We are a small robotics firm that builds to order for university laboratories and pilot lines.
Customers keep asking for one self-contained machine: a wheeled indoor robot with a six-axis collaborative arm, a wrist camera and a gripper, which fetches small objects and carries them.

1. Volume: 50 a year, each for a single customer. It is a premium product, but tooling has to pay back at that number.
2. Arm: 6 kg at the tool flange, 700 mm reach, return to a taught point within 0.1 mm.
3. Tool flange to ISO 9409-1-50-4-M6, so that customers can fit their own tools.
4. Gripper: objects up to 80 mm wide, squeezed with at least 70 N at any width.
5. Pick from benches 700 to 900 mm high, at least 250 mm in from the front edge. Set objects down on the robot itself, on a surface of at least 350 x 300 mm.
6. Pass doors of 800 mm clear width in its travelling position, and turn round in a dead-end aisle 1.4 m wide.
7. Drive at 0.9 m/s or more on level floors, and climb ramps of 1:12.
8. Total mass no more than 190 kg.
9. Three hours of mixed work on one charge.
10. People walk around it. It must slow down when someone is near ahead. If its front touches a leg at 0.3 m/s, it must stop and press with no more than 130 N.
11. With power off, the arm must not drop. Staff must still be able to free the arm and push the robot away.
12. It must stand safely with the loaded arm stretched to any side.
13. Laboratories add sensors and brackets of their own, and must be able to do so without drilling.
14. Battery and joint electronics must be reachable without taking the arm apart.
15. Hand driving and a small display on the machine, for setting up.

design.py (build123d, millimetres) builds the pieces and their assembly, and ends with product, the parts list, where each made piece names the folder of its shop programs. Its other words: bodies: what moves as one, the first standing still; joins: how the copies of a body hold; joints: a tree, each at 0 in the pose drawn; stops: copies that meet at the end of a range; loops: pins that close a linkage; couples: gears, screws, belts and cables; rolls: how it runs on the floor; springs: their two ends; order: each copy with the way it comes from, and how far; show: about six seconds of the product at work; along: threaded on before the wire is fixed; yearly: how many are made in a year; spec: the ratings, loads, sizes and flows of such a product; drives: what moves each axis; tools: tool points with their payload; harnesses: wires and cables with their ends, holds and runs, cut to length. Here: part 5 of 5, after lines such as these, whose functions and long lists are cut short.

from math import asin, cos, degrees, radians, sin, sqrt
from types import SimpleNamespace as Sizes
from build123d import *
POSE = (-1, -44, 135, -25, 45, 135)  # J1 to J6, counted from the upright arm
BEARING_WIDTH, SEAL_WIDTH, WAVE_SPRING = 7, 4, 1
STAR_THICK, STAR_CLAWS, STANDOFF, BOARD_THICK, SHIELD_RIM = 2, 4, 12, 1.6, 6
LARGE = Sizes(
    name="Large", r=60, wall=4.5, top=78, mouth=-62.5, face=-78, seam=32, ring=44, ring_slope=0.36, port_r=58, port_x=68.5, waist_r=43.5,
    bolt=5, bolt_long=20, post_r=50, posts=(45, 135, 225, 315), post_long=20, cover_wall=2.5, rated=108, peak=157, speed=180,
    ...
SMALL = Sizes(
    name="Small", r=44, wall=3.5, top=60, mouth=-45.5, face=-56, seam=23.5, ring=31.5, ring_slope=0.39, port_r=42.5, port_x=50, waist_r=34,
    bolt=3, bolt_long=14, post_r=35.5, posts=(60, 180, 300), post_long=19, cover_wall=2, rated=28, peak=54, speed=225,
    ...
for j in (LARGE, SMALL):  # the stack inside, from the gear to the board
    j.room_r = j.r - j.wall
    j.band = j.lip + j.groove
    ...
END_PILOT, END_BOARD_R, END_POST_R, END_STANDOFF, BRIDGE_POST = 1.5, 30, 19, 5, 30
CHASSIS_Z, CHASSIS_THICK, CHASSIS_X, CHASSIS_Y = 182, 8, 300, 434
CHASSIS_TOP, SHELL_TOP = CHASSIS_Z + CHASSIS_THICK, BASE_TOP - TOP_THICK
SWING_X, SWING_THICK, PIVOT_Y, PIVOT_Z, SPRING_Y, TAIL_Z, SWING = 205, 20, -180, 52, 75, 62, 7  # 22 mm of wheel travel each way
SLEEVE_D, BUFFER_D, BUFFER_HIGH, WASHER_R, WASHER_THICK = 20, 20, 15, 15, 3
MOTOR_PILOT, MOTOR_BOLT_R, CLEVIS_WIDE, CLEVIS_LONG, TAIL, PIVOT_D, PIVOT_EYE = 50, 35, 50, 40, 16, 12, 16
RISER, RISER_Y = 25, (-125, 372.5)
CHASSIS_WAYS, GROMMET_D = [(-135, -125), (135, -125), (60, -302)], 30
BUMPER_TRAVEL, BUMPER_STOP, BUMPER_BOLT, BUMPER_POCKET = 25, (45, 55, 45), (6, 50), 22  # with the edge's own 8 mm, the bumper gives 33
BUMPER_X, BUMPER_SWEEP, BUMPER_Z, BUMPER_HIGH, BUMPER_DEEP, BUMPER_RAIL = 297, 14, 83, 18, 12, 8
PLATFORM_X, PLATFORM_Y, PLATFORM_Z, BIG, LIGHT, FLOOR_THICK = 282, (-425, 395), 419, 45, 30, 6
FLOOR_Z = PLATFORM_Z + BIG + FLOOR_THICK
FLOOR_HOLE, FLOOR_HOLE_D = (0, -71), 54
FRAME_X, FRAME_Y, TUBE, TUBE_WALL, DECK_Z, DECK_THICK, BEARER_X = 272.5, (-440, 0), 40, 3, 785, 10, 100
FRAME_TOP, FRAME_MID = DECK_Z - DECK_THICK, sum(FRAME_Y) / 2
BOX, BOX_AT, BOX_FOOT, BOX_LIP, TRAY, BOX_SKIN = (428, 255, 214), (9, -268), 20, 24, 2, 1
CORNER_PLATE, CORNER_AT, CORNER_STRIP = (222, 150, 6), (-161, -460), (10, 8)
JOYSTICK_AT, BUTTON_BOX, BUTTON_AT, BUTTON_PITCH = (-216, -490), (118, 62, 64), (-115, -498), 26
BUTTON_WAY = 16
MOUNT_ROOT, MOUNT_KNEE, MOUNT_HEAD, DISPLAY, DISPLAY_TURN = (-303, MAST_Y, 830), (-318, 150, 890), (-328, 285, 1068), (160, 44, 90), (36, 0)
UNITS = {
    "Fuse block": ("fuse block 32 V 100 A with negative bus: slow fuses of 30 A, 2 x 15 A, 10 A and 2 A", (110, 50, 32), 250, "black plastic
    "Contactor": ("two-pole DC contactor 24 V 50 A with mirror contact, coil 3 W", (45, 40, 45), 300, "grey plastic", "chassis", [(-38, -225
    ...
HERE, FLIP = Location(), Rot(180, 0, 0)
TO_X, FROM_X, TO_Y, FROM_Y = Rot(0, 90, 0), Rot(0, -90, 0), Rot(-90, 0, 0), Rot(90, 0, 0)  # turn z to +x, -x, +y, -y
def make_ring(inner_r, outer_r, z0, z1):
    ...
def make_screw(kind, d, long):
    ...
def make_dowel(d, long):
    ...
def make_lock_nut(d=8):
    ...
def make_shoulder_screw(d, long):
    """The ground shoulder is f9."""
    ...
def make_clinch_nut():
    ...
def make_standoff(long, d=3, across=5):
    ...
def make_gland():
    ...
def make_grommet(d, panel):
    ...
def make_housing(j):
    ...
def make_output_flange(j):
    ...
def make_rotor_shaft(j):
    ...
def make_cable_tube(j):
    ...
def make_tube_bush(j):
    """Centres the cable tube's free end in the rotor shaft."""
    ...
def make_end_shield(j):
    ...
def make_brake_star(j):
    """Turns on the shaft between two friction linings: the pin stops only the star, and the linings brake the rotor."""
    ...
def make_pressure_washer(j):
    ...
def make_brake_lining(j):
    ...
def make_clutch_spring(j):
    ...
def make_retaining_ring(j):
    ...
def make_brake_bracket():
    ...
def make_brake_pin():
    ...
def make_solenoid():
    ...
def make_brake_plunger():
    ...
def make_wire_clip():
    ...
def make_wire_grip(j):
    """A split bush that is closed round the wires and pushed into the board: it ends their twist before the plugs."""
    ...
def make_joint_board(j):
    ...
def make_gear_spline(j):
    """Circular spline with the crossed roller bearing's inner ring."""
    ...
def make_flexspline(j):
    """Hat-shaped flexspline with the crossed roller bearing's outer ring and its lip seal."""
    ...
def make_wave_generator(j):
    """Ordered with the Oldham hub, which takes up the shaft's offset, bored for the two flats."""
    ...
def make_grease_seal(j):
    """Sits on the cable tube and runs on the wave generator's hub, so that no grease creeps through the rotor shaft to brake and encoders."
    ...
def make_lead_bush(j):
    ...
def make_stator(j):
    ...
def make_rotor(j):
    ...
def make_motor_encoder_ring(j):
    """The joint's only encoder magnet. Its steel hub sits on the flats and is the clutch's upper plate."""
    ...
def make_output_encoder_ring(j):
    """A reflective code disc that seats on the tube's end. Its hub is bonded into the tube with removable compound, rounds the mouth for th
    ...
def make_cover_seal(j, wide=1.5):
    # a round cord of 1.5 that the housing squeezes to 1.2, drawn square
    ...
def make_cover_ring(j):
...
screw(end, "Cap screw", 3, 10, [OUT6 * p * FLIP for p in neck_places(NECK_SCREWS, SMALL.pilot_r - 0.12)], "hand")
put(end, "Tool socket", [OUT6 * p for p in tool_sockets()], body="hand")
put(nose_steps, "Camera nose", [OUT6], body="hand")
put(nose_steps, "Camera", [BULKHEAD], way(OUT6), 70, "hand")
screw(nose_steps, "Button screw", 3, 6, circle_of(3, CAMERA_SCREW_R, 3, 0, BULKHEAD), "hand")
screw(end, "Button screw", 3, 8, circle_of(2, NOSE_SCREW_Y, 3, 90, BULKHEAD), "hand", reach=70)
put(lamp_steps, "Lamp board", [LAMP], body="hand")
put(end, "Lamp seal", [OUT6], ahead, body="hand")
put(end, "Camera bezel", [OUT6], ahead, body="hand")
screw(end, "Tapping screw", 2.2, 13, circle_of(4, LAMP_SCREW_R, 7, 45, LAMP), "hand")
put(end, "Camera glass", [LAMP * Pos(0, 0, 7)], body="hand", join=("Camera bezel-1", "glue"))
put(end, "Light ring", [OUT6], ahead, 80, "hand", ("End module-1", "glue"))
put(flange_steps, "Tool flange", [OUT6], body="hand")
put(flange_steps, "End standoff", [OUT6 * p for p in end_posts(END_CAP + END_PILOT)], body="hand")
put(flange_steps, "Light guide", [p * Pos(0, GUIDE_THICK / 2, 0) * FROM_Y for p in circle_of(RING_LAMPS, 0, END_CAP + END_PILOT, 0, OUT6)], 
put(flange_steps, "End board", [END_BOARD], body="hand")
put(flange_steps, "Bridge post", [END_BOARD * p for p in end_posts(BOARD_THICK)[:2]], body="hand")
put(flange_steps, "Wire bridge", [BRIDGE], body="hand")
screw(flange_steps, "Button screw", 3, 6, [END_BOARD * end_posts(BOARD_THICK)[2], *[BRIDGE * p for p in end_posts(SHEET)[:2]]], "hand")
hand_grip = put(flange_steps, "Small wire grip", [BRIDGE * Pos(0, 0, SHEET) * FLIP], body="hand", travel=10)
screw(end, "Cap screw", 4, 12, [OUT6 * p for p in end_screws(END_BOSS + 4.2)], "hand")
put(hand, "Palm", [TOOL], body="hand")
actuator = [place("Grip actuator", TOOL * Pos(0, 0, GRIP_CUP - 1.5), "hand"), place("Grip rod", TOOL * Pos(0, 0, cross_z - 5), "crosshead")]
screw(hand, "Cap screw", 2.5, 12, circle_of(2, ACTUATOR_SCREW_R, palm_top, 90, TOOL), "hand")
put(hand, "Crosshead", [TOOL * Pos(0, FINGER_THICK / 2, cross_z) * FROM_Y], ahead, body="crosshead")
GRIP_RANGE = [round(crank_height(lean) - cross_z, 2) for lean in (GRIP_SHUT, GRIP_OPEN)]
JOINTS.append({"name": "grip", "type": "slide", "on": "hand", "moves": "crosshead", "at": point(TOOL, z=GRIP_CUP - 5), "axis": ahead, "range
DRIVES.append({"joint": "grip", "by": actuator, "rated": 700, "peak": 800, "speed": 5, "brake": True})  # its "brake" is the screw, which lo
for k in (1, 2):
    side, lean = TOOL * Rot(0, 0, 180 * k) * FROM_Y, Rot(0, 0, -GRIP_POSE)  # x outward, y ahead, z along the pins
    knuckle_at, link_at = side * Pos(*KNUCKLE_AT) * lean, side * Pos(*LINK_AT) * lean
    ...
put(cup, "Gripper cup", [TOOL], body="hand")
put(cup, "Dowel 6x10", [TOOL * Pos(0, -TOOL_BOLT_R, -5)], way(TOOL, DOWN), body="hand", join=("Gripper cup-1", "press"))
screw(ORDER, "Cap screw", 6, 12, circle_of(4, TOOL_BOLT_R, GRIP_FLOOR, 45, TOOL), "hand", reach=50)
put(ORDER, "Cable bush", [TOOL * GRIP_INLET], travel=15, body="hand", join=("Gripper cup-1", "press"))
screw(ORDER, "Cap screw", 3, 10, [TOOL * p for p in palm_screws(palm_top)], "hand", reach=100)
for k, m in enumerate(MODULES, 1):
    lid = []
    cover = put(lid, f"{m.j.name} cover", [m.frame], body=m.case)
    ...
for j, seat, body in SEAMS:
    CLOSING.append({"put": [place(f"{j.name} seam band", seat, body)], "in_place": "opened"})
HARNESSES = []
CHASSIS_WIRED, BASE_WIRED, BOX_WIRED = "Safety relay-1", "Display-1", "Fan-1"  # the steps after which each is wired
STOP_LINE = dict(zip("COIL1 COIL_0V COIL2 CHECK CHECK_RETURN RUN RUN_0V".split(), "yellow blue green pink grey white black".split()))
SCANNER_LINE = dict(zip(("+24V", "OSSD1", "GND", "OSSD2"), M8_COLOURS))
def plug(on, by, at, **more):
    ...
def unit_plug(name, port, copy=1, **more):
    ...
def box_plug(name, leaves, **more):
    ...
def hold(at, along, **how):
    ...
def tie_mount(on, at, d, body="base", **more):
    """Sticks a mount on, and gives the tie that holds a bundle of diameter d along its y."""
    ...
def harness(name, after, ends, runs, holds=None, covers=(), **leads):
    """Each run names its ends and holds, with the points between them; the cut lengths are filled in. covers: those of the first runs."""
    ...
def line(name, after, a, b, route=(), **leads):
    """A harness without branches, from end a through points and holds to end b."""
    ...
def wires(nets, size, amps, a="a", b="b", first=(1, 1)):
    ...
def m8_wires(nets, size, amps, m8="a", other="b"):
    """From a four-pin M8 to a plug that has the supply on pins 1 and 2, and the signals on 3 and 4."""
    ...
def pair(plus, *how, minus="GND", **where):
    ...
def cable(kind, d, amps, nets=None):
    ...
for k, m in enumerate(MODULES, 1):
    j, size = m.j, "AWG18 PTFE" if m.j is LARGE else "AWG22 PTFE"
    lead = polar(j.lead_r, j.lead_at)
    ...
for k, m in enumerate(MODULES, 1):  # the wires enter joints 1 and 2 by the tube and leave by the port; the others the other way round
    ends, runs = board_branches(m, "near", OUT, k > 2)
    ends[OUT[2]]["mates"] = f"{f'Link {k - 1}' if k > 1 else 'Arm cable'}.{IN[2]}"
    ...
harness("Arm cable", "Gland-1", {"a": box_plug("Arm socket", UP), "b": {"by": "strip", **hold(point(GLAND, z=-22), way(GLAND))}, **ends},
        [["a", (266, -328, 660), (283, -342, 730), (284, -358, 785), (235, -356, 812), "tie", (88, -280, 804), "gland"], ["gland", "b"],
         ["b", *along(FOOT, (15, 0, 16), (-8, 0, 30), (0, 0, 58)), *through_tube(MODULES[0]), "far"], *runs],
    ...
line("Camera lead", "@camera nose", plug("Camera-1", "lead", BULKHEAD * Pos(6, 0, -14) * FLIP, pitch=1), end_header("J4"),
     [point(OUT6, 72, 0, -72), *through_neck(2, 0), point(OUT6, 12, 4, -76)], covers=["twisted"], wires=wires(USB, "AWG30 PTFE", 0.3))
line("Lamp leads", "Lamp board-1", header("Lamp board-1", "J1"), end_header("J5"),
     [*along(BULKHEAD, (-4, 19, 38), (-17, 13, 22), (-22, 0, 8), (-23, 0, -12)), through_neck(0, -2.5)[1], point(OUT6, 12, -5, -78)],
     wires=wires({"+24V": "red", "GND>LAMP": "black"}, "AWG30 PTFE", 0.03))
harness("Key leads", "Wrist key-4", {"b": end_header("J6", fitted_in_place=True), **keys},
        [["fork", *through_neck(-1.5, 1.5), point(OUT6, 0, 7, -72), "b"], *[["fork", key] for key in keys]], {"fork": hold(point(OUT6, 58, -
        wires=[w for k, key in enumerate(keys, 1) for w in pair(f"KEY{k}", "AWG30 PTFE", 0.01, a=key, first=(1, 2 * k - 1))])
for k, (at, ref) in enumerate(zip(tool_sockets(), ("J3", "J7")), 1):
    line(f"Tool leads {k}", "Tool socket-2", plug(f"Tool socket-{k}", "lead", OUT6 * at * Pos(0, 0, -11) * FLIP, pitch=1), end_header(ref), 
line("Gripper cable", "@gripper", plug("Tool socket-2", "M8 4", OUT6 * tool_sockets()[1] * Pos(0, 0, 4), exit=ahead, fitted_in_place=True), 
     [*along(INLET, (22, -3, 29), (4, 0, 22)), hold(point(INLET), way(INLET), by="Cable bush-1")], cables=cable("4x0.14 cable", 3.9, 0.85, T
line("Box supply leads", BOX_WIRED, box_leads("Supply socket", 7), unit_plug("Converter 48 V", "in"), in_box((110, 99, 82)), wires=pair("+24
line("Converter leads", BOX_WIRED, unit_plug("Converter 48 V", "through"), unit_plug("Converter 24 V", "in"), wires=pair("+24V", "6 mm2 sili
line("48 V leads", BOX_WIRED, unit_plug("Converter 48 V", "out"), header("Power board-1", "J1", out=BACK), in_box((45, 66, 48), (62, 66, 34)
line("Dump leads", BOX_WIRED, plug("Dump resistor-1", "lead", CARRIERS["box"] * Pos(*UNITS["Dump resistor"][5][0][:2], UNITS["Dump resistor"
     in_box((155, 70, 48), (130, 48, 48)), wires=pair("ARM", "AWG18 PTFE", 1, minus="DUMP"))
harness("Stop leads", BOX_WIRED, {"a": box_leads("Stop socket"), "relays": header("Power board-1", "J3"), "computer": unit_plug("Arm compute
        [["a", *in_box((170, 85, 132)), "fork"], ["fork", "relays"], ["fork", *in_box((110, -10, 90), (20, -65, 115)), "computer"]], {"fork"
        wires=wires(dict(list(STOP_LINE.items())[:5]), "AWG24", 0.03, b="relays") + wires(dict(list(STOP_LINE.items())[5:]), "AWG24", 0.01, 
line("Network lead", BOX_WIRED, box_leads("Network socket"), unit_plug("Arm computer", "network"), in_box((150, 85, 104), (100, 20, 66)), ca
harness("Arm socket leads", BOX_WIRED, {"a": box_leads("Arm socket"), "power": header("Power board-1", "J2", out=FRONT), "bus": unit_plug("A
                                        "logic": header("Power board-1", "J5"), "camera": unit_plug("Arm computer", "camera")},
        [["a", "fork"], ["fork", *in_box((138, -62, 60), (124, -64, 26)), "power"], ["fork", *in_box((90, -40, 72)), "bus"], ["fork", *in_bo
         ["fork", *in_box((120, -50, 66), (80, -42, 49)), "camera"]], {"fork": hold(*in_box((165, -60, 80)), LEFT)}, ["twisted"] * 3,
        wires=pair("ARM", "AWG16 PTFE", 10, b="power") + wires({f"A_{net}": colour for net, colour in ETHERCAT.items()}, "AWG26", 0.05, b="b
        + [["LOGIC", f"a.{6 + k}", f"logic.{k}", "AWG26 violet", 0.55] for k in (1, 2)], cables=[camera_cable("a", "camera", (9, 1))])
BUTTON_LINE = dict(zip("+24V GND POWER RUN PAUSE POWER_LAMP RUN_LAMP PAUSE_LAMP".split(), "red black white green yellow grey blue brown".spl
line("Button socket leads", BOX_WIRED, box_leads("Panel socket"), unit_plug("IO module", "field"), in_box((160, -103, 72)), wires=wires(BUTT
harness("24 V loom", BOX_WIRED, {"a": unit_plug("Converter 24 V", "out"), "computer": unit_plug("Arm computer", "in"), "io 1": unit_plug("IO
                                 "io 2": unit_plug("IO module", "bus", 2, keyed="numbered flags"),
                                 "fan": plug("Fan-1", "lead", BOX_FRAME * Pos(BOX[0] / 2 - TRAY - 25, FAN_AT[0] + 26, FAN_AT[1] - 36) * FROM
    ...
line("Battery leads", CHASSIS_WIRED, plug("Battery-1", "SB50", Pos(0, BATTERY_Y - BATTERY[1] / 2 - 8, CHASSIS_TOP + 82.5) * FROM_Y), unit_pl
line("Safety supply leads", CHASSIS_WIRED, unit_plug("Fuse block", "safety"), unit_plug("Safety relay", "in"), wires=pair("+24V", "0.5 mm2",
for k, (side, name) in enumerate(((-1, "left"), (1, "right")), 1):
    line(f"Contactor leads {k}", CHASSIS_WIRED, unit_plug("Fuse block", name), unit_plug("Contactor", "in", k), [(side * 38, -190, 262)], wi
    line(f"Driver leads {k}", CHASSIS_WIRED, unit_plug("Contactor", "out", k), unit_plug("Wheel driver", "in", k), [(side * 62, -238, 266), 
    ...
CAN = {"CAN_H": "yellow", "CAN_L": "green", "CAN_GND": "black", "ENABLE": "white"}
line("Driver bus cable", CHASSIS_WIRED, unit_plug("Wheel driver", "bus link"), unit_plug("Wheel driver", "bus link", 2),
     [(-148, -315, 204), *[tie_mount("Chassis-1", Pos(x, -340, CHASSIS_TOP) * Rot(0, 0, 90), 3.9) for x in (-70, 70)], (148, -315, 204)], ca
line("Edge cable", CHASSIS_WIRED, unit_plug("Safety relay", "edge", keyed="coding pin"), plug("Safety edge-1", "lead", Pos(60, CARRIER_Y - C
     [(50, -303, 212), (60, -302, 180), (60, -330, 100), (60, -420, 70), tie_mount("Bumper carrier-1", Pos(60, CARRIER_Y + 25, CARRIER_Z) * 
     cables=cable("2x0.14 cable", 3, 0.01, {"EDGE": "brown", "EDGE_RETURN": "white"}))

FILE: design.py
line("Rear edge cable", CHASSIS_WIRED, unit_plug("Safety relay", "rear edge", keyed="coding pin"), plug("Safety edge-2", "lead", REAR_EDGE * Pos(-40, -BUMPER_RAIL - 3, -BUMPER_HIGH / 2) * FLIP),
     [(48, -294, 210), (58, -294, 182), (55, -280, 162), (46, -240, 168), *[tie_mount("Chassis-1", Pos(40, y, CHASSIS_Z) * Rot(0, 180, 0), 3) for y in (-190, -60, 180, 390)], (40, 456, 143)],
     cables=cable("2x0.14 cable", 3, 0.01, {"REAR_EDGE": "brown", "REAR_EDGE_RETURN": "white"}))

# ---------------------------------------------------------------- up through the floor
def through_floor(x, y):
    return [(FLOOR_HOLE[0] + x, FLOOR_HOLE[1] + y, FLOOR_Z + z) for z in (-22, 12)]


def over_frame(x, d):
    return tie_mount("Frame cross tube-3", Pos(x, FRAME_Y[1] - TUBE / 2 + 8, FLOOR_Z + TUBE), d, **LATER)


def under_frame(x, d):
    return tie_mount("Frame cross tube-2", Pos(x, FRAME_Y[0] + TUBE / 2, FRAME_TOP - TUBE) * FLIP, d, **LATER)


LATER = {"after": BASE_WIRED}
line("Box supply cable", CHASSIS_WIRED, unit_plug("Fuse block", "arm"), box_plug("Supply socket", BACK, amps=30, mm2=6, **LATER),
     [(44, -122, 290), (22, -86, 390), *through_floor(12, -10), (50, -92, 528), (190, -95, 548), (240, -105, 550)], covers=["braid"], wires=pair("+24V", "6 mm2 silicone", 26))
line("Bay supply cable", CHASSIS_WIRED, unit_plug("Fuse block", "computer"), unit_plug("Converter 12 V", "in", **LATER),
     [(-42, -118, 290), (-5, -64, 385), *through_floor(13, 10), (45, -62, 518), (100, -45, 520), over_frame(115, 6.9), (115, 76, 522)],
     cables=cable("2x1.5 cable", 6.9, 3, {"+24V": "brown", "GND": "blue"}))
line("12 V leads", BASE_WIRED, unit_plug("Converter 12 V", "out"), unit_plug("Base computer", "in"), [(62, 184, 548), (10, 170, 554)], wires=pair("+12V", "1.5 mm2", 5))
line("Bus cable", CHASSIS_WIRED, unit_plug("Wheel driver", "bus in", 2), unit_plug("Base computer", "bus", **LATER),
     [(108, -175, 268), (85, -110, 285), (40, -50, 350), *through_floor(-6, 17), (-22, -45, 514), over_frame(-40, 3.9), (-42, 76, 527)], cables=cable("4x0.14 cable", 3.9, 0.05, CAN))
SCANNER_BACK = scanner_at * Pos(0, 25, -14) * TO_Y
line("Scanner data cable", "@platform", plug("Scanner-1", "lead", SCANNER_BACK * Pos(5, 0, 0)), unit_plug("Base computer", "scanner", **LATER),
     [(5, -250, 407), tie_mount("Platform cross rail-2", Pos(5, RISER_Y[0] + 12, PLATFORM_Z) * FLIP, 5), *through_floor(-1, 0), (-8, -52, 512), over_frame(-16, 5), (-38, 76, 518)], cables=cable("Cat6", 5, 0.1))
stops = {name: plug(on, "solder", at * Pos(0, 0, -16) * FLIP, pitch=3, after=after) for name, on, at, after in (
    ("front stop", "Stop button-1", STOP_PLACES[0], BASE_WIRED), ("rear stop", "Stop button-2", STOP_PLACES[1], "@shelf"), ("reset", "Reset button-1", RESET_PLACE, BASE_WIRED))}
harness("Safety loom", CHASSIS_WIRED, {"a": unit_plug("Safety relay", "loom"), "scanner": plug("Scanner-1", "M8 4", SCANNER_BACK * Pos(-12, 0, 0), after="@platform"),
                                       "arm": box_plug("Stop socket", BACK, keyed="male insert", **LATER), **stops},
        [["a", "tie", (-80, -118, 212), (-74, -98, 290), "low fork", *through_floor(-14, -8), "high fork"], ["low fork", (-22, -105, 394), (-5, -140, 401), (-10, -250, 405), "scanner"],
         ["high fork", (30, -95, 610), (190, -105, 630), (238, -115, 630), "arm"], ["high fork", (-40, -75, 610), (-125, -70, 660), "top fork"],
         ["top fork", (-140, -95, 755), "deck tie"], ["top fork", "frame tie", (-100, 40, 715), (0, 80, 705), (170, 180, 735), "shelf tie", (212, 330, 708), (212, 368, 700), "rear stop"],
         ["deck tie", (-150, -300, 738), (-162, -345, 733), "front stop"], ["deck tie", (-160, -285, 738), "reset"]],
        {"tie": tie_mount("Chassis-1", Pos(-80, -170, CHASSIS_TOP), 7), "low fork": hold((-50, -90, 365), UP), "high fork": hold((-14, -79, 525), UP), "top fork": hold((-140, -70, 690), UP, **LATER),
         "deck tie": tie_mount("Deck-1", Pos(-140, -220, FRAME_TOP) * FLIP, 4.5, **LATER), "frame tie": tie_mount("Frame cross tube-4", Pos(-140, FRAME_Y[1] - TUBE / 2, FRAME_TOP - TUBE) * FLIP, 4, **LATER),
         "shelf tie": hold(point(SHELF_TIE, z=7.2), BACK, tie=shelf_mount, after="@shelf")}, ["braid"] * 6,
        wires=m8_wires(SCANNER_LINE, "AWG24", 0.2, "scanner", "a")
        + [[f"{net}{k}", f"{a}.{first + 2 * k}", f"{b}.{last + 2 * k}", f"AWG24 {colour}", 0.02] for k, colour in ((1, "red"), (2, "violet"))  # each channel passes both buttons
           for net, a, first, b, last in (("TEST", "a", 3, "front stop", -1), ("BETWEEN", "front stop", 0, "rear stop", -1), ("STOP", "rear stop", 0, "a", 4))]
        + [["RESET", "a.9", "reset.1", "AWG24 orange", 0.01], ["RESET_RETURN", "reset.2", "a.10", "AWG24 orange", 0.01]] + wires(STOP_LINE, "AWG24", 0.03, b="arm", first=(11, 1)))
line("Arm network cable", BASE_WIRED, box_plug("Network socket", BACK, keyed="X-coded"), unit_plug("Base computer", "arm"),
     [(238, -100, 590), (170, -72, 585), (70, -60, 550), (25, -42, 524), over_frame(10, 5), (-33, 76, 524)], cables=cable("Cat6", 5, 0.1))
line("Inertial cable", BASE_WIRED, plug("Inertial unit-1", "lead", Pos(*UNITS["Inertial unit"][5][0][:2], FLOOR_Z + UNITS["Inertial unit"][1][2])), unit_plug("Base computer", "inertial"),
     [over_frame(-80, 3), (-48, 76, 520)], cables=cable("USB cable", 3, 0.1))
line("Hub cable", BASE_WIRED, unit_plug("Base computer", "hub"), unit_plug("Hub", "host"), [(-165, 107, 508), (-209, 103, 508), (-230, 120, 508)], cables=cable("USB cable", 4, 0.1))
line("Hub supply cable", BASE_WIRED, unit_plug("Converter 12 V", "hub"), unit_plug("Hub", "in"),
     [(70, 125, 483), *[tie_mount("Bay tray-1", CARRIERS["bay"] * Pos(x, 110) * Rot(0, 0, 90), 6.9) for x in (0, -140)], (-185, 106, 492), (-209, 108, 500), (-231, 128, 492)],
     cables=cable("2x1.5 cable", 6.9, 0.8, {"+12V": "brown", "GND": "blue"}))

# ---------------------------------------------------------------- hand controls and display
line("Joystick cable", BASE_WIRED, plug("Joystick-1", "lead", JOYSTICK_FRAME * Pos(0, -46, 10) * FROM_Y), unit_plug("Hub", "joystick"),
     [(-216, -560, 782), (-217, -535, 758), (-218, -470, 738), under_frame(-218, 4), (-218, -365, 695), (-218, -345, 560), (-218, -300, 486), tie_mount("Floor plate-1", Pos(-218, -240, FLOOR_Z), 4),
      (-218, -120, 482), (-218, -55, 514), over_frame(-218, 4), (-226, 70, 528)], cables=cable("USB cable", 4, 0.1))
LOWER_WAY, UPPER_WAY = (Vector(MOUNT_KNEE) - Vector(MOUNT_ROOT) - Vector(0, 0, 41)), (Vector(MOUNT_HEAD) - Vector(MOUNT_KNEE) - Vector(0, 0, 28))
line("Display cable", BASE_WIRED, plug("Display-1", "USB-C", TILTED * Pos(60, 27, 0) * FROM_Y), unit_plug("Hub", "display"),
     [(-272, 262, 1040), (-296, 258, 1000), hold(Vector(MOUNT_KNEE) + UPPER_WAY / 2 + Vector(0, 14.5, 15), UPPER_WAY.normalized(), tie="Mount upper link-1"), (-345, 180, 900), (-345, 150, 832),
      hold(Vector(MOUNT_ROOT) + LOWER_WAY / 2 + Vector(0, 0, 0.6), LOWER_WAY.normalized(), tie="Mount lower link-1"), (-303, 48, 805), (-285, 70, 720), (-240, 170, 630)], cables=cable("USB cable", 4, 1.2))
lamps = {f"button {k}": plug(on, "solder", BUTTON_FRAME * at * Pos(0, 0, -16) * FLIP * Rot(0, 0, 90), pitch=3) for k, (on, at) in enumerate(zip(("Power button-1", "Lit button-1", "Lit button-2"), button_places()))}
nets = list(BUTTON_LINE.items())
harness("Button loom", "Lit button-2", {"a": box_plug("Panel socket", UP, fitted_in_place=True, **LATER), **lamps},
        [["a", (235, -375, 690), (170, -365, 712), (-50, -355, 710), (-105, -385, 720), "tie", (-115, -475, 738), point(BUTTON_FRAME, z=-12), "fork"], *[["fork", to] for to in lamps]],
        {"tie": under_frame(BUTTON_AT[0], 4), "fork": hold(point(BUTTON_FRAME, z=10), UP)}, ["sleeve"],
        wires=[w for k, (source, to) in enumerate(zip(("a", *lamps), lamps)) for w in pair("+24V", "AWG26", 0.1, a=source, b=to)
               + wires(dict([nets[2 + k]]), "AWG26", 0.02, b=to, first=(3 + k, 3)) + wires(dict([nets[5 + k]]), "AWG26", 0.02, b=to, first=(6 + k, 4))])
ORDER += CLOSING


def arm_at(*angles):
    """Joint values for angles that are counted from the upright arm."""
    return {f"J{k}": angle - drawn for k, (angle, drawn) in enumerate(zip(angles, POSE), 1)}

def copies(piece, shape):
    return [at * shape for at in PLACES[piece]]


if __name__ == "__main__":
    assembly = Compound(children=[
        *copies("Chassis", make_chassis()),  # Chassis
        *copies("Chassis grommet", make_grommet(GROMMET_D, CHASSIS_THICK)),  # Chassis grommet
        *copies("Riser", make_riser()),  # Riser
        *copies("Button screw M8x20", make_screw("Button screw", 8, 20)),  # Button screw M8x20
        *copies("Castor plate", make_castor_plate()),  # Castor plate
        *copies("Castor fork", make_castor_fork()),  # Castor fork
        *copies("Castor wheel", make_castor_wheel()),  # Castor wheel
        *copies("Button screw M8x12", make_screw("Button screw", 8, 12)),  # Button screw M8x12
        *copies("Swing arm", make_swing_arm()),  # Swing arm
        *copies("Pivot bush", make_ring(PIVOT_D / 2 + 0.01, PIVOT_D / 2 + 1.01, -SWING_THICK / 2, SWING_THICK / 2)),  # Pivot bush
        *copies("Gearmotor", make_gearmotor()),  # Gearmotor
        *copies("Gearmotor shaft", make_gearmotor_shaft()),  # Gearmotor shaft
        *copies("Cap screw M6x30", make_screw("Cap screw", 6, 30)),  # Cap screw M6x30
        *copies("Clevis", make_clevis()),  # Clevis
        *copies("Pivot pin", make_shoulder_screw(PIVOT_D, CLEVIS_WIDE)),  # Pivot pin
        *copies("Pivot nut", make_lock_nut(10)),  # Pivot nut
        *copies("Wheel buffer", make_wheel_buffer()),  # Wheel buffer
        *copies("Drive wheel", make_drive_wheel()),  # Drive wheel
        *copies("Wheel washer", make_ring(4.2, WASHER_R, 0, WASHER_THICK)),  # Wheel washer
        *copies("Wheel spring", make_wheel_spring()),  # Wheel spring
        *copies("Cap screw M6x20", make_screw("Cap screw", 6, 20)),  # Cap screw M6x20
        *copies("Guide sleeve", make_guide_sleeve()),  # Guide sleeve
        *copies("Bumper tongue", make_bumper_tongue()),  # Bumper tongue
        *copies("Bumper post", make_profile("Bumper post")),  # Bumper post
        *copies("Bumper carrier", make_bumper_carrier()),  # Bumper carrier
        *copies("Carrier end", make_carrier_end()),  # Carrier end
        *copies("Bumper guide", make_bumper_guide()),  # Bumper guide
        *copies("Bumper carriage", make_bumper_carriage()),  # Bumper carriage
        *copies("Bumper spring", make_bumper_spring()),  # Bumper spring
        *copies("Bumper stop", make_bumper_stop()),  # Bumper stop
        *copies("Bumper bolt", make_shoulder_screw(*BUMPER_BOLT)),  # Bumper bolt
        *copies("Button screw M4x12", make_screw("Button screw", 4, 12)),  # Button screw M4x12
        *copies("Bumper rail", make_bumper_rail()),  # Bumper rail
        *copies("Sunk screw M4x12", make_screw("Sunk screw", 4, 12)),  # Sunk screw M4x12
        *copies("Safety edge", make_safety_edge()),  # Safety edge
        *copies("Hanger plate", make_hanger_plate()),  # Hanger plate
        *copies("Edge block", make_edge_block()),  # Edge block
        *copies("Button screw M8x25", make_screw("Button screw", 8, 25)),  # Button screw M8x25
        *copies("Pillar", make_pillar()),  # Pillar
        *copies("Button screw M5x16", make_screw("Button screw", 5, 16)),  # Button screw M5x16
        *copies("Battery stop", make_battery_stop()),  # Battery stop
        *copies("Button screw M5x8", make_screw("Button screw", 5, 8)),  # Button screw M5x8
        *copies("Battery", make_battery()),  # Battery
        *copies("Battery strap", make_battery_strap()),  # Battery strap
        *copies("Fuse block", make_unit("Fuse block")),  # Fuse block
        *copies("Contactor", make_unit("Contactor")),  # Contactor
        *copies("Wheel driver", make_unit("Wheel driver")),  # Wheel driver
        *copies("Safety relay", make_unit("Safety relay")),  # Safety relay
        *copies("Button screw M4x10", make_screw("Button screw", 4, 10)),  # Button screw M4x10
        *copies("Right skirt", make_right_skirt()),  # Right skirt
        *copies("End panel", make_end_panel()),  # End panel
        *copies("Left skirt", make_left_skirt()),  # Left skirt
        *copies("Base top", make_base_top()),  # Base top
        *copies("Platform rail", make_profile("Platform rail")),  # Platform rail
        *copies("Platform cross rail", make_profile("Platform cross rail")),  # Platform cross rail
        *copies("Slot nut M8", make_slot_nut(8)),  # Slot nut M8
        *copies("Button screw M8x60", make_screw("Button screw", 8, 60)),  # Button screw M8x60
        *copies("Rail cap", make_end_cap(BIG)),  # Rail cap
        *copies("Scanner", make_scanner()),  # Scanner
        *copies("Button screw M8x16", make_screw("Button screw", 8, 16)),  # Button screw M8x16
        *copies("Box tray", make_box_tray()),  # Box tray
        *copies("Clinch nut", make_clinch_nut()),  # Clinch nut
        *copies("Clinch standoff", make_clinch_standoff()),  # Clinch standoff
        *copies("Arm computer", make_unit("Arm computer")),  # Arm computer
        *copies("Converter 48 V", make_unit("Converter 48 V")),  # Converter 48 V
        *copies("Converter 24 V", make_unit("Converter 24 V")),  # Converter 24 V
        *copies("Dump resistor", make_unit("Dump resistor")),  # Dump resistor
        *copies("IO module", make_unit("IO module")),  # IO module
        *copies("Power board", make_power_board()),  # Power board
        *copies("Button screw M3x6", make_screw("Button screw", 3, 6)),  # Button screw M3x6
        *copies("Panel socket", make_box_socket("Panel socket")),  # Panel socket
        *copies("Arm socket", make_box_socket("Arm socket")),  # Arm socket
        *copies("Supply socket", make_box_socket("Supply socket")),  # Supply socket
        *copies("Network socket", make_box_socket("Network socket")),  # Network socket
        *copies("Stop socket", make_box_socket("Stop socket")),  # Stop socket
        *copies("Socket nut", make_panel_nut(20, 24)),  # Socket nut
        *copies("Panel nut", make_panel_nut()),  # Panel nut
        *copies("Fan", make_fan()),  # Fan
        *copies("Box cover", make_box_cover()),  # Box cover
        *copies("Button screw M4x6", make_screw("Button screw", 4, 6)),  # Button screw M4x6
        *copies("Hole plug", make_hole_plug()),  # Hole plug
        *copies("Floor plate", make_floor_plate()),  # Floor plate
        *copies("Floor grommet", make_grommet(FLOOR_HOLE_D, FLOOR_THICK)),  # Floor grommet
        *copies("Rear post", make_profile("Rear post")),  # Rear post
        *copies("Mast", make_profile("Mast")),  # Mast
        *copies("Sunk screw M8x20", make_screw("Sunk screw", 8, 20)),  # Sunk screw M8x20
        *copies("Sunk screw M8x65", make_screw("Sunk screw", 8, 65)),  # Sunk screw M8x65
        *copies("Sunk screw M8x16", make_screw("Sunk screw", 8, 16)),  # Sunk screw M8x16
        *copies("Corner guard", make_corner_guard()),  # Corner guard
        *copies("Slot nut M4", make_slot_nut(4)),  # Slot nut M4
        *copies("Gusset", make_gusset()),  # Gusset
        *copies("Bay tray", make_bay_tray()),  # Bay tray
        *copies("Bay grommet", make_grommet(GROMMET_D, TRAY)),  # Bay grommet
        *copies("Stop button", make_panel_part([(11, 0), (11, 6), (7, 6), (7, 12), (16, 12), (16, 22, 6)])),  # Stop button
        *copies("Reset button", make_panel_part([(10, 0), (10, 4), (8, 4), (8, 6, 1)])),  # Reset button
        *copies("Base computer", make_unit("Base computer")),  # Base computer
        *copies("Converter 12 V", make_unit("Converter 12 V")),  # Converter 12 V
        *copies("Inertial unit", make_unit("Inertial unit")),  # Inertial unit
        *copies("Hub", make_unit("Hub")),  # Hub
        *copies("Frame post", make_frame_tube("Frame post")),  # Frame post
        *copies("Frame cross tube", make_frame_tube("Frame cross tube")),  # Frame cross tube
        *copies("Frame sill", make_frame_tube("Frame sill")),  # Frame sill
        *copies("Frame side tube", make_frame_tube("Frame side tube")),  # Frame side tube
        *copies("Deck bearer", make_frame_tube("Deck bearer")),  # Deck bearer
        *copies("Lock nut", make_lock_nut()),  # Lock nut
        *copies("Button screw M8x45", make_screw("Button screw", 8, 45)),  # Button screw M8x45
        *copies("Deck", make_deck()),  # Deck
        *copies("Sunk screw M8x25", make_screw("Sunk screw", 8, 25)),  # Sunk screw M8x25
        *copies("Box foot", make_standoff(BOX_FOOT - RUNNER[1], 4, 12)),  # Box foot
        *copies("Box runner", make_box_runner()),  # Box runner
        *copies("Sunk screw M4x10", make_screw("Sunk screw", 4, 10)),  # Sunk screw M4x10
        *copies("Cap screw M4x6", make_screw("Cap screw", 4, 6)),  # Cap screw M4x6
        *copies("Core cover", make_core_cover()),  # Core cover
        *copies("Button screw M4x8", make_screw("Button screw", 4, 8)),  # Button screw M4x8
        *copies("Base hatch", make_base_hatch()),  # Base hatch
        *copies("Rear panel", make_rear_panel()),  # Rear panel
        *copies("Bay lid", make_bay_lid()),  # Bay lid
        *copies("Rear rail", make_profile("Rear rail")),  # Rear rail
        *copies("Shelf", make_shelf()),  # Shelf
        *copies("Shelf bearer", make_profile("Shelf bearer")),  # Shelf bearer
        *copies("Mat", make_mat()),  # Mat
        *copies("Button box", make_button_box()),  # Button box
        *copies("Power button", make_panel_part([(10, 0), (10, 4), (8, 4), (8, 8, 2)])),  # Power button
        *copies("Lit button", make_panel_part([(10, 0), (10, 4), (8, 4), (8, 8, 2)])),  # Lit button
        *copies("Corner plate", make_corner_plate()),  # Corner plate
        *copies("Corner strip", make_corner_strip()),  # Corner strip
        *copies("Sunk screw M3x12", make_screw("Sunk screw", 3, 12)),  # Sunk screw M3x12
        *copies("Corner grommet", make_grommet(BUTTON_WAY, CORNER_PLATE[2])),  # Corner grommet
        *copies("Tapping screw 2.9x16", make_screw("Tapping screw", 2.9, 16)),  # Tapping screw 2.9x16
        *copies("Joystick", make_joystick()),  # Joystick
        *copies("Button screw M5x14", make_screw("Button screw", 5, 14)),  # Button screw M5x14
        *copies("Mast cap", make_end_cap(LIGHT)),  # Mast cap
        *copies("Mount plate", make_mount_plate()),  # Mount plate
        *copies("Mount lower link", make_mount_lower_link()),  # Mount lower link
        *copies("Mount upper link", make_mount_upper_link()),  # Mount upper link
        *copies("Mount head", make_mount_head()),  # Mount head
        *copies("Button screw M4x16", make_screw("Button screw", 4, 16)),  # Button screw M4x16
        *copies("Display", make_display()),  # Display
        *copies("Large housing", make_housing(LARGE)),  # Large housing
        *copies("Large dowel", make_dowel(LARGE.dowel, 10)),  # Large dowel
        *copies("Large stator", make_stator(LARGE)),  # Large stator
        *copies("Large lip seal", make_ring(LARGE.journal_r, LARGE.seal_r + 0.1, LARGE.gear_top, LARGE.bearing_z - 0.3)),  # Large lip seal
        *copies("Large bearing inner ring", make_ring(LARGE.journal_r, LARGE.journal_r + 1.9, 0, BEARING_WIDTH)),  # Large bearing inner ring
        *copies("Large bearing outer ring", make_ring(LARGE.journal_r + 2.15, LARGE.bearing_r, 0, BEARING_WIDTH)),  # Large bearing outer ring
        *copies("Large rotor shaft", make_rotor_shaft(LARGE)),  # Large rotor shaft
        *copies("Large rotor", make_rotor(LARGE)),  # Large rotor
        *copies("Large circular spline", make_gear_spline(LARGE)),  # Large circular spline
        *copies("Large flexspline", make_flexspline(LARGE)),  # Large flexspline
        *copies("Large wave generator", make_wave_generator(LARGE)),  # Large wave generator
        *copies("Large output flange", make_output_flange(LARGE)),  # Large output flange
        *copies("Large cable tube", make_cable_tube(LARGE)),  # Large cable tube
        *copies("Large grease seal", make_grease_seal(LARGE)),  # Large grease seal
        *copies("Cap screw M4x30", make_screw("Cap screw", 4, 30)),  # Cap screw M4x30
        *copies("Large wave spring", make_ring(LARGE.bearing_r - 2, LARGE.bearing_r - 0.2, 0, WAVE_SPRING)),  # Large wave spring
        *copies("Large end shield", make_end_shield(LARGE)),  # Large end shield
        *copies("Large lead bush", make_lead_bush(LARGE)),  # Large lead bush
        *copies("Cap screw M4x65", make_screw("Cap screw", 4, 65)),  # Cap screw M4x65
        *copies("Large brake star", make_brake_star(LARGE)),  # Large brake star
        *copies("Large clutch spring", make_clutch_spring(LARGE)),  # Large clutch spring
        *copies("Large pressure washer", make_pressure_washer(LARGE)),  # Large pressure washer
        *copies("Large brake lining", make_brake_lining(LARGE)),  # Large brake lining
        *copies("Large retaining ring", make_retaining_ring(LARGE)),  # Large retaining ring
        *copies("Large tube bush", make_tube_bush(LARGE)),  # Large tube bush
        *copies("Large wire grip", make_wire_grip(LARGE)),  # Large wire grip
        *copies("Large motor encoder ring", make_motor_encoder_ring(LARGE)),  # Large motor encoder ring
        *copies("Large output encoder ring", make_output_encoder_ring(LARGE)),  # Large output encoder ring
        *copies("Brake solenoid", make_solenoid()),  # Brake solenoid
        *copies("Brake plunger", make_brake_plunger()),  # Brake plunger
        *copies("Brake pin", make_brake_pin()),  # Brake pin
        *copies("Brake bracket", make_brake_bracket()),  # Brake bracket
        *copies("Cap screw M2.5x14", make_screw("Cap screw", 2.5, 14)),  # Cap screw M2.5x14
        *copies("Board standoff", make_standoff(STANDOFF)),  # Board standoff
        *copies("Large joint board", make_joint_board(LARGE)),  # Large joint board
        *copies("Wire clip", make_wire_clip()),  # Wire clip
        *copies("Large cover post", make_standoff(LARGE.post_long)),  # Large cover post
        *copies("Hex screw M5x20", make_screw("Hex screw", 5, 20)),  # Hex screw M5x20
        *copies("Small housing", make_housing(SMALL)),  # Small housing
        *copies("Small dowel", make_dowel(SMALL.dowel, 10)),  # Small dowel
        *copies("Small stator", make_stator(SMALL)),  # Small stator
        *copies("Small lip seal", make_ring(SMALL.journal_r, SMALL.seal_r + 0.1, SMALL.gear_top, SMALL.bearing_z - 0.3)),  # Small lip seal
        *copies("Small bearing inner ring", make_ring(SMALL.journal_r, SMALL.journal_r + 1.9, 0, BEARING_WIDTH)),  # Small bearing inner ring
        *copies("Small bearing outer ring", make_ring(SMALL.journal_r + 2.15, SMALL.bearing_r, 0, BEARING_WIDTH)),  # Small bearing outer ring
        *copies("Small rotor shaft", make_rotor_shaft(SMALL)),  # Small rotor shaft
        *copies("Small rotor", make_rotor(SMALL)),  # Small rotor
        *copies("Small circular spline", make_gear_spline(SMALL)),  # Small circular spline
        *copies("Small flexspline", make_flexspline(SMALL)),  # Small flexspline
        *copies("Small wave generator", make_wave_generator(SMALL)),  # Small wave generator
        *copies("Small output flange", make_output_flange(SMALL)),  # Small output flange
        *copies("Small cable tube", make_cable_tube(SMALL)),  # Small cable tube

        *copies("Small grease seal", make_grease_seal(SMALL)),  # Small grease seal
        *copies("Cap screw M3x20", make_screw("Cap screw", 3, 20)),  # Cap screw M3x20
        *copies("Small wave spring", make_ring(SMALL.bearing_r - 2, SMALL.bearing_r - 0.2, 0, WAVE_SPRING)),  # Small wave spring
        *copies("Small end shield", make_end_shield(SMALL)),  # Small end shield
        *copies("Small lead bush", make_lead_bush(SMALL)),  # Small lead bush
        *copies("Cap screw M3x45", make_screw("Cap screw", 3, 45)),  # Cap screw M3x45
        *copies("Small brake star", make_brake_star(SMALL)),  # Small brake star
        *copies("Small clutch spring", make_clutch_spring(SMALL)),  # Small clutch spring
        *copies("Small pressure washer", make_pressure_washer(SMALL)),  # Small pressure washer
        *copies("Small brake lining", make_brake_lining(SMALL)),  # Small brake lining
        *copies("Small retaining ring", make_retaining_ring(SMALL)),  # Small retaining ring
        *copies("Small tube bush", make_tube_bush(SMALL)),  # Small tube bush
        *copies("Small wire grip", make_wire_grip(SMALL)),  # Small wire grip
        *copies("Small motor encoder ring", make_motor_encoder_ring(SMALL)),  # Small motor encoder ring
        *copies("Small output encoder ring", make_output_encoder_ring(SMALL)),  # Small output encoder ring
        *copies("Small joint board", make_joint_board(SMALL)),  # Small joint board
        *copies("Small cover post", make_standoff(SMALL.post_long)),  # Small cover post
        *copies("Hex screw M3x14", make_screw("Hex screw", 3, 14)),  # Hex screw M3x14
        *copies("Dowel 6x16", make_dowel(6, 16)),  # Dowel 6x16
        *copies("Foot", make_foot()),  # Foot
        *copies("Foot washer", make_ring(5.25, 10, 0, 2)),  # Foot washer
        *copies("Cap screw M10x25", make_screw("Cap screw", 10, 25)),  # Cap screw M10x25
        *copies("Gland", make_gland()),  # Gland
        *copies("Upper arm", make_upper_arm()),  # Upper arm
        *copies("Elbow", make_elbow()),  # Elbow
        *copies("Tie mount", make_tie_mount()),  # Tie mount
        *copies("Forearm", make_forearm()),  # Forearm
        *copies("End module", make_end_module()),  # End module
        *copies("Camera housing", make_camera_housing()),  # Camera housing
        *copies("Insert", make_ring(1.5, 2, -4, 0)),  # Insert
        *copies("Wrist key", make_wrist_key()),  # Wrist key
        *copies("Cap screw M3x10", make_screw("Cap screw", 3, 10)),  # Cap screw M3x10
        *copies("Tool socket", make_tool_socket()),  # Tool socket
        *copies("Camera nose", make_camera_nose()),  # Camera nose
        *copies("Camera", make_camera()),  # Camera
        *copies("Button screw M3x8", make_screw("Button screw", 3, 8)),  # Button screw M3x8
        *copies("Lamp board", make_lamp_board()),  # Lamp board
        *copies("Lamp seal", make_lamp_seal()),  # Lamp seal
        *copies("Camera bezel", make_camera_bezel()),  # Camera bezel
        *copies("Tapping screw 2.2x13", make_screw("Tapping screw", 2.2, 13)),  # Tapping screw 2.2x13
        *copies("Camera glass", make_ring(0, 19, 0, 2)),  # Camera glass
        *copies("Light ring", make_light_ring()),  # Light ring
        *copies("Tool flange", make_tool_flange()),  # Tool flange
        *copies("End standoff", make_standoff(END_STANDOFF)),  # End standoff
        *copies("Light guide", make_light_guide()),  # Light guide
        *copies("End board", make_end_board()),  # End board
        *copies("Bridge post", make_standoff(BRIDGE_POST)),  # Bridge post
        *copies("Wire bridge", make_wire_bridge()),  # Wire bridge
        *copies("Cap screw M4x12", make_screw("Cap screw", 4, 12)),  # Cap screw M4x12
        *copies("Palm", make_palm()),  # Palm
        *copies("Grip actuator", make_grip_actuator()),  # Grip actuator
        *copies("Grip rod", make_grip_rod()),  # Grip rod
        *copies("Cap screw M2.5x12", make_screw("Cap screw", 2.5, 12)),  # Cap screw M2.5x12
        *copies("Crosshead", make_crosshead()),  # Crosshead
        *copies("Finger", make_finger()),  # Finger
        *copies("Finger pad", make_finger_pad()),  # Finger pad
        *copies("Knuckle", make_knuckle()),  # Knuckle
        *copies("Link pin", make_dowel(4, 24)),  # Link pin
        *copies("Finger link", make_finger_link()),  # Finger link
        *copies("Palm pin", make_dowel(4, 40)),  # Palm pin
        *copies("Gripper cup", make_gripper_cup()),  # Gripper cup
        *copies("Dowel 6x10", make_dowel(6, 10)),  # Dowel 6x10
        *copies("Cap screw M6x12", make_screw("Cap screw", 6, 12)),  # Cap screw M6x12
        *copies("Cable bush", make_cable_bush()),  # Cable bush
        *copies("Large cover", make_cover(LARGE)),  # Large cover
        *copies("Large cover ring", make_cover_ring(LARGE)),  # Large cover ring
        *copies("Large cover seal", make_cover_seal(LARGE)),  # Large cover seal
        *copies("Small cover", make_cover(SMALL)),  # Small cover
        *copies("Small cover ring", make_cover_ring(SMALL)),  # Small cover ring
        *copies("Small cover seal", make_cover_seal(SMALL)),  # Small cover seal
        *copies("Large seam band", make_seam_band(LARGE)),  # Large seam band
        *copies("Small seam band", make_seam_band(SMALL)),  # Small seam band
    ])

product = {
    "name": "Mobile manipulator with six-axis collaborative arm",
    "yearly": 50,
    "pieces": {name: PIECES[name] for name in PLACES},
    "bodies": BODIES, "joins": JOINS, "joints": JOINTS, "stops": STOPS, "loops": LOOPS, "couples": COUPLES, "springs": SPRINGS, "drives": DRIVES,
    "rolls": {"along": [0, -1, 0], "wheels": WHEELS},
    "tools": [{"on": "Tool flange-1", "at": point(TOOL), "payload_kg": 6}],
    "harnesses": HARNESSES,
    "order": ORDER,
    "show": [
        {"move": {"roll": 400}, "seconds": 1.2},
        {"move": {**arm_at(90, 15, 80, -5, 90, 0), "grip": GRIP_RANGE[1]}, "seconds": 1.4},
        {"move": arm_at(90, 35, 80, -25, 90, 0), "seconds": 0.6},
        {"move": {"grip": -1}, "seconds": 0.7},
        {"move": arm_at(90, 5, 80, 5, 90, 0), "seconds": 0.6},
        {"move": arm_at(255, 5, 80, 5, 90, 90), "seconds": 1.3},
        {"move": arm_at(255, 27, 95, -32, 90, 90), "seconds": 0.6},
        {"move": {"grip": GRIP_RANGE[1]}, "seconds": 0.7},
        {"move": {**arm_at(*POSE), "grip": 0}, "seconds": 1.3}],
    "spec": {"grams": 150000, "volts": 24, "run_hours": 3, "mates": [["Tool flange-1", "PCD 50"]]},
}
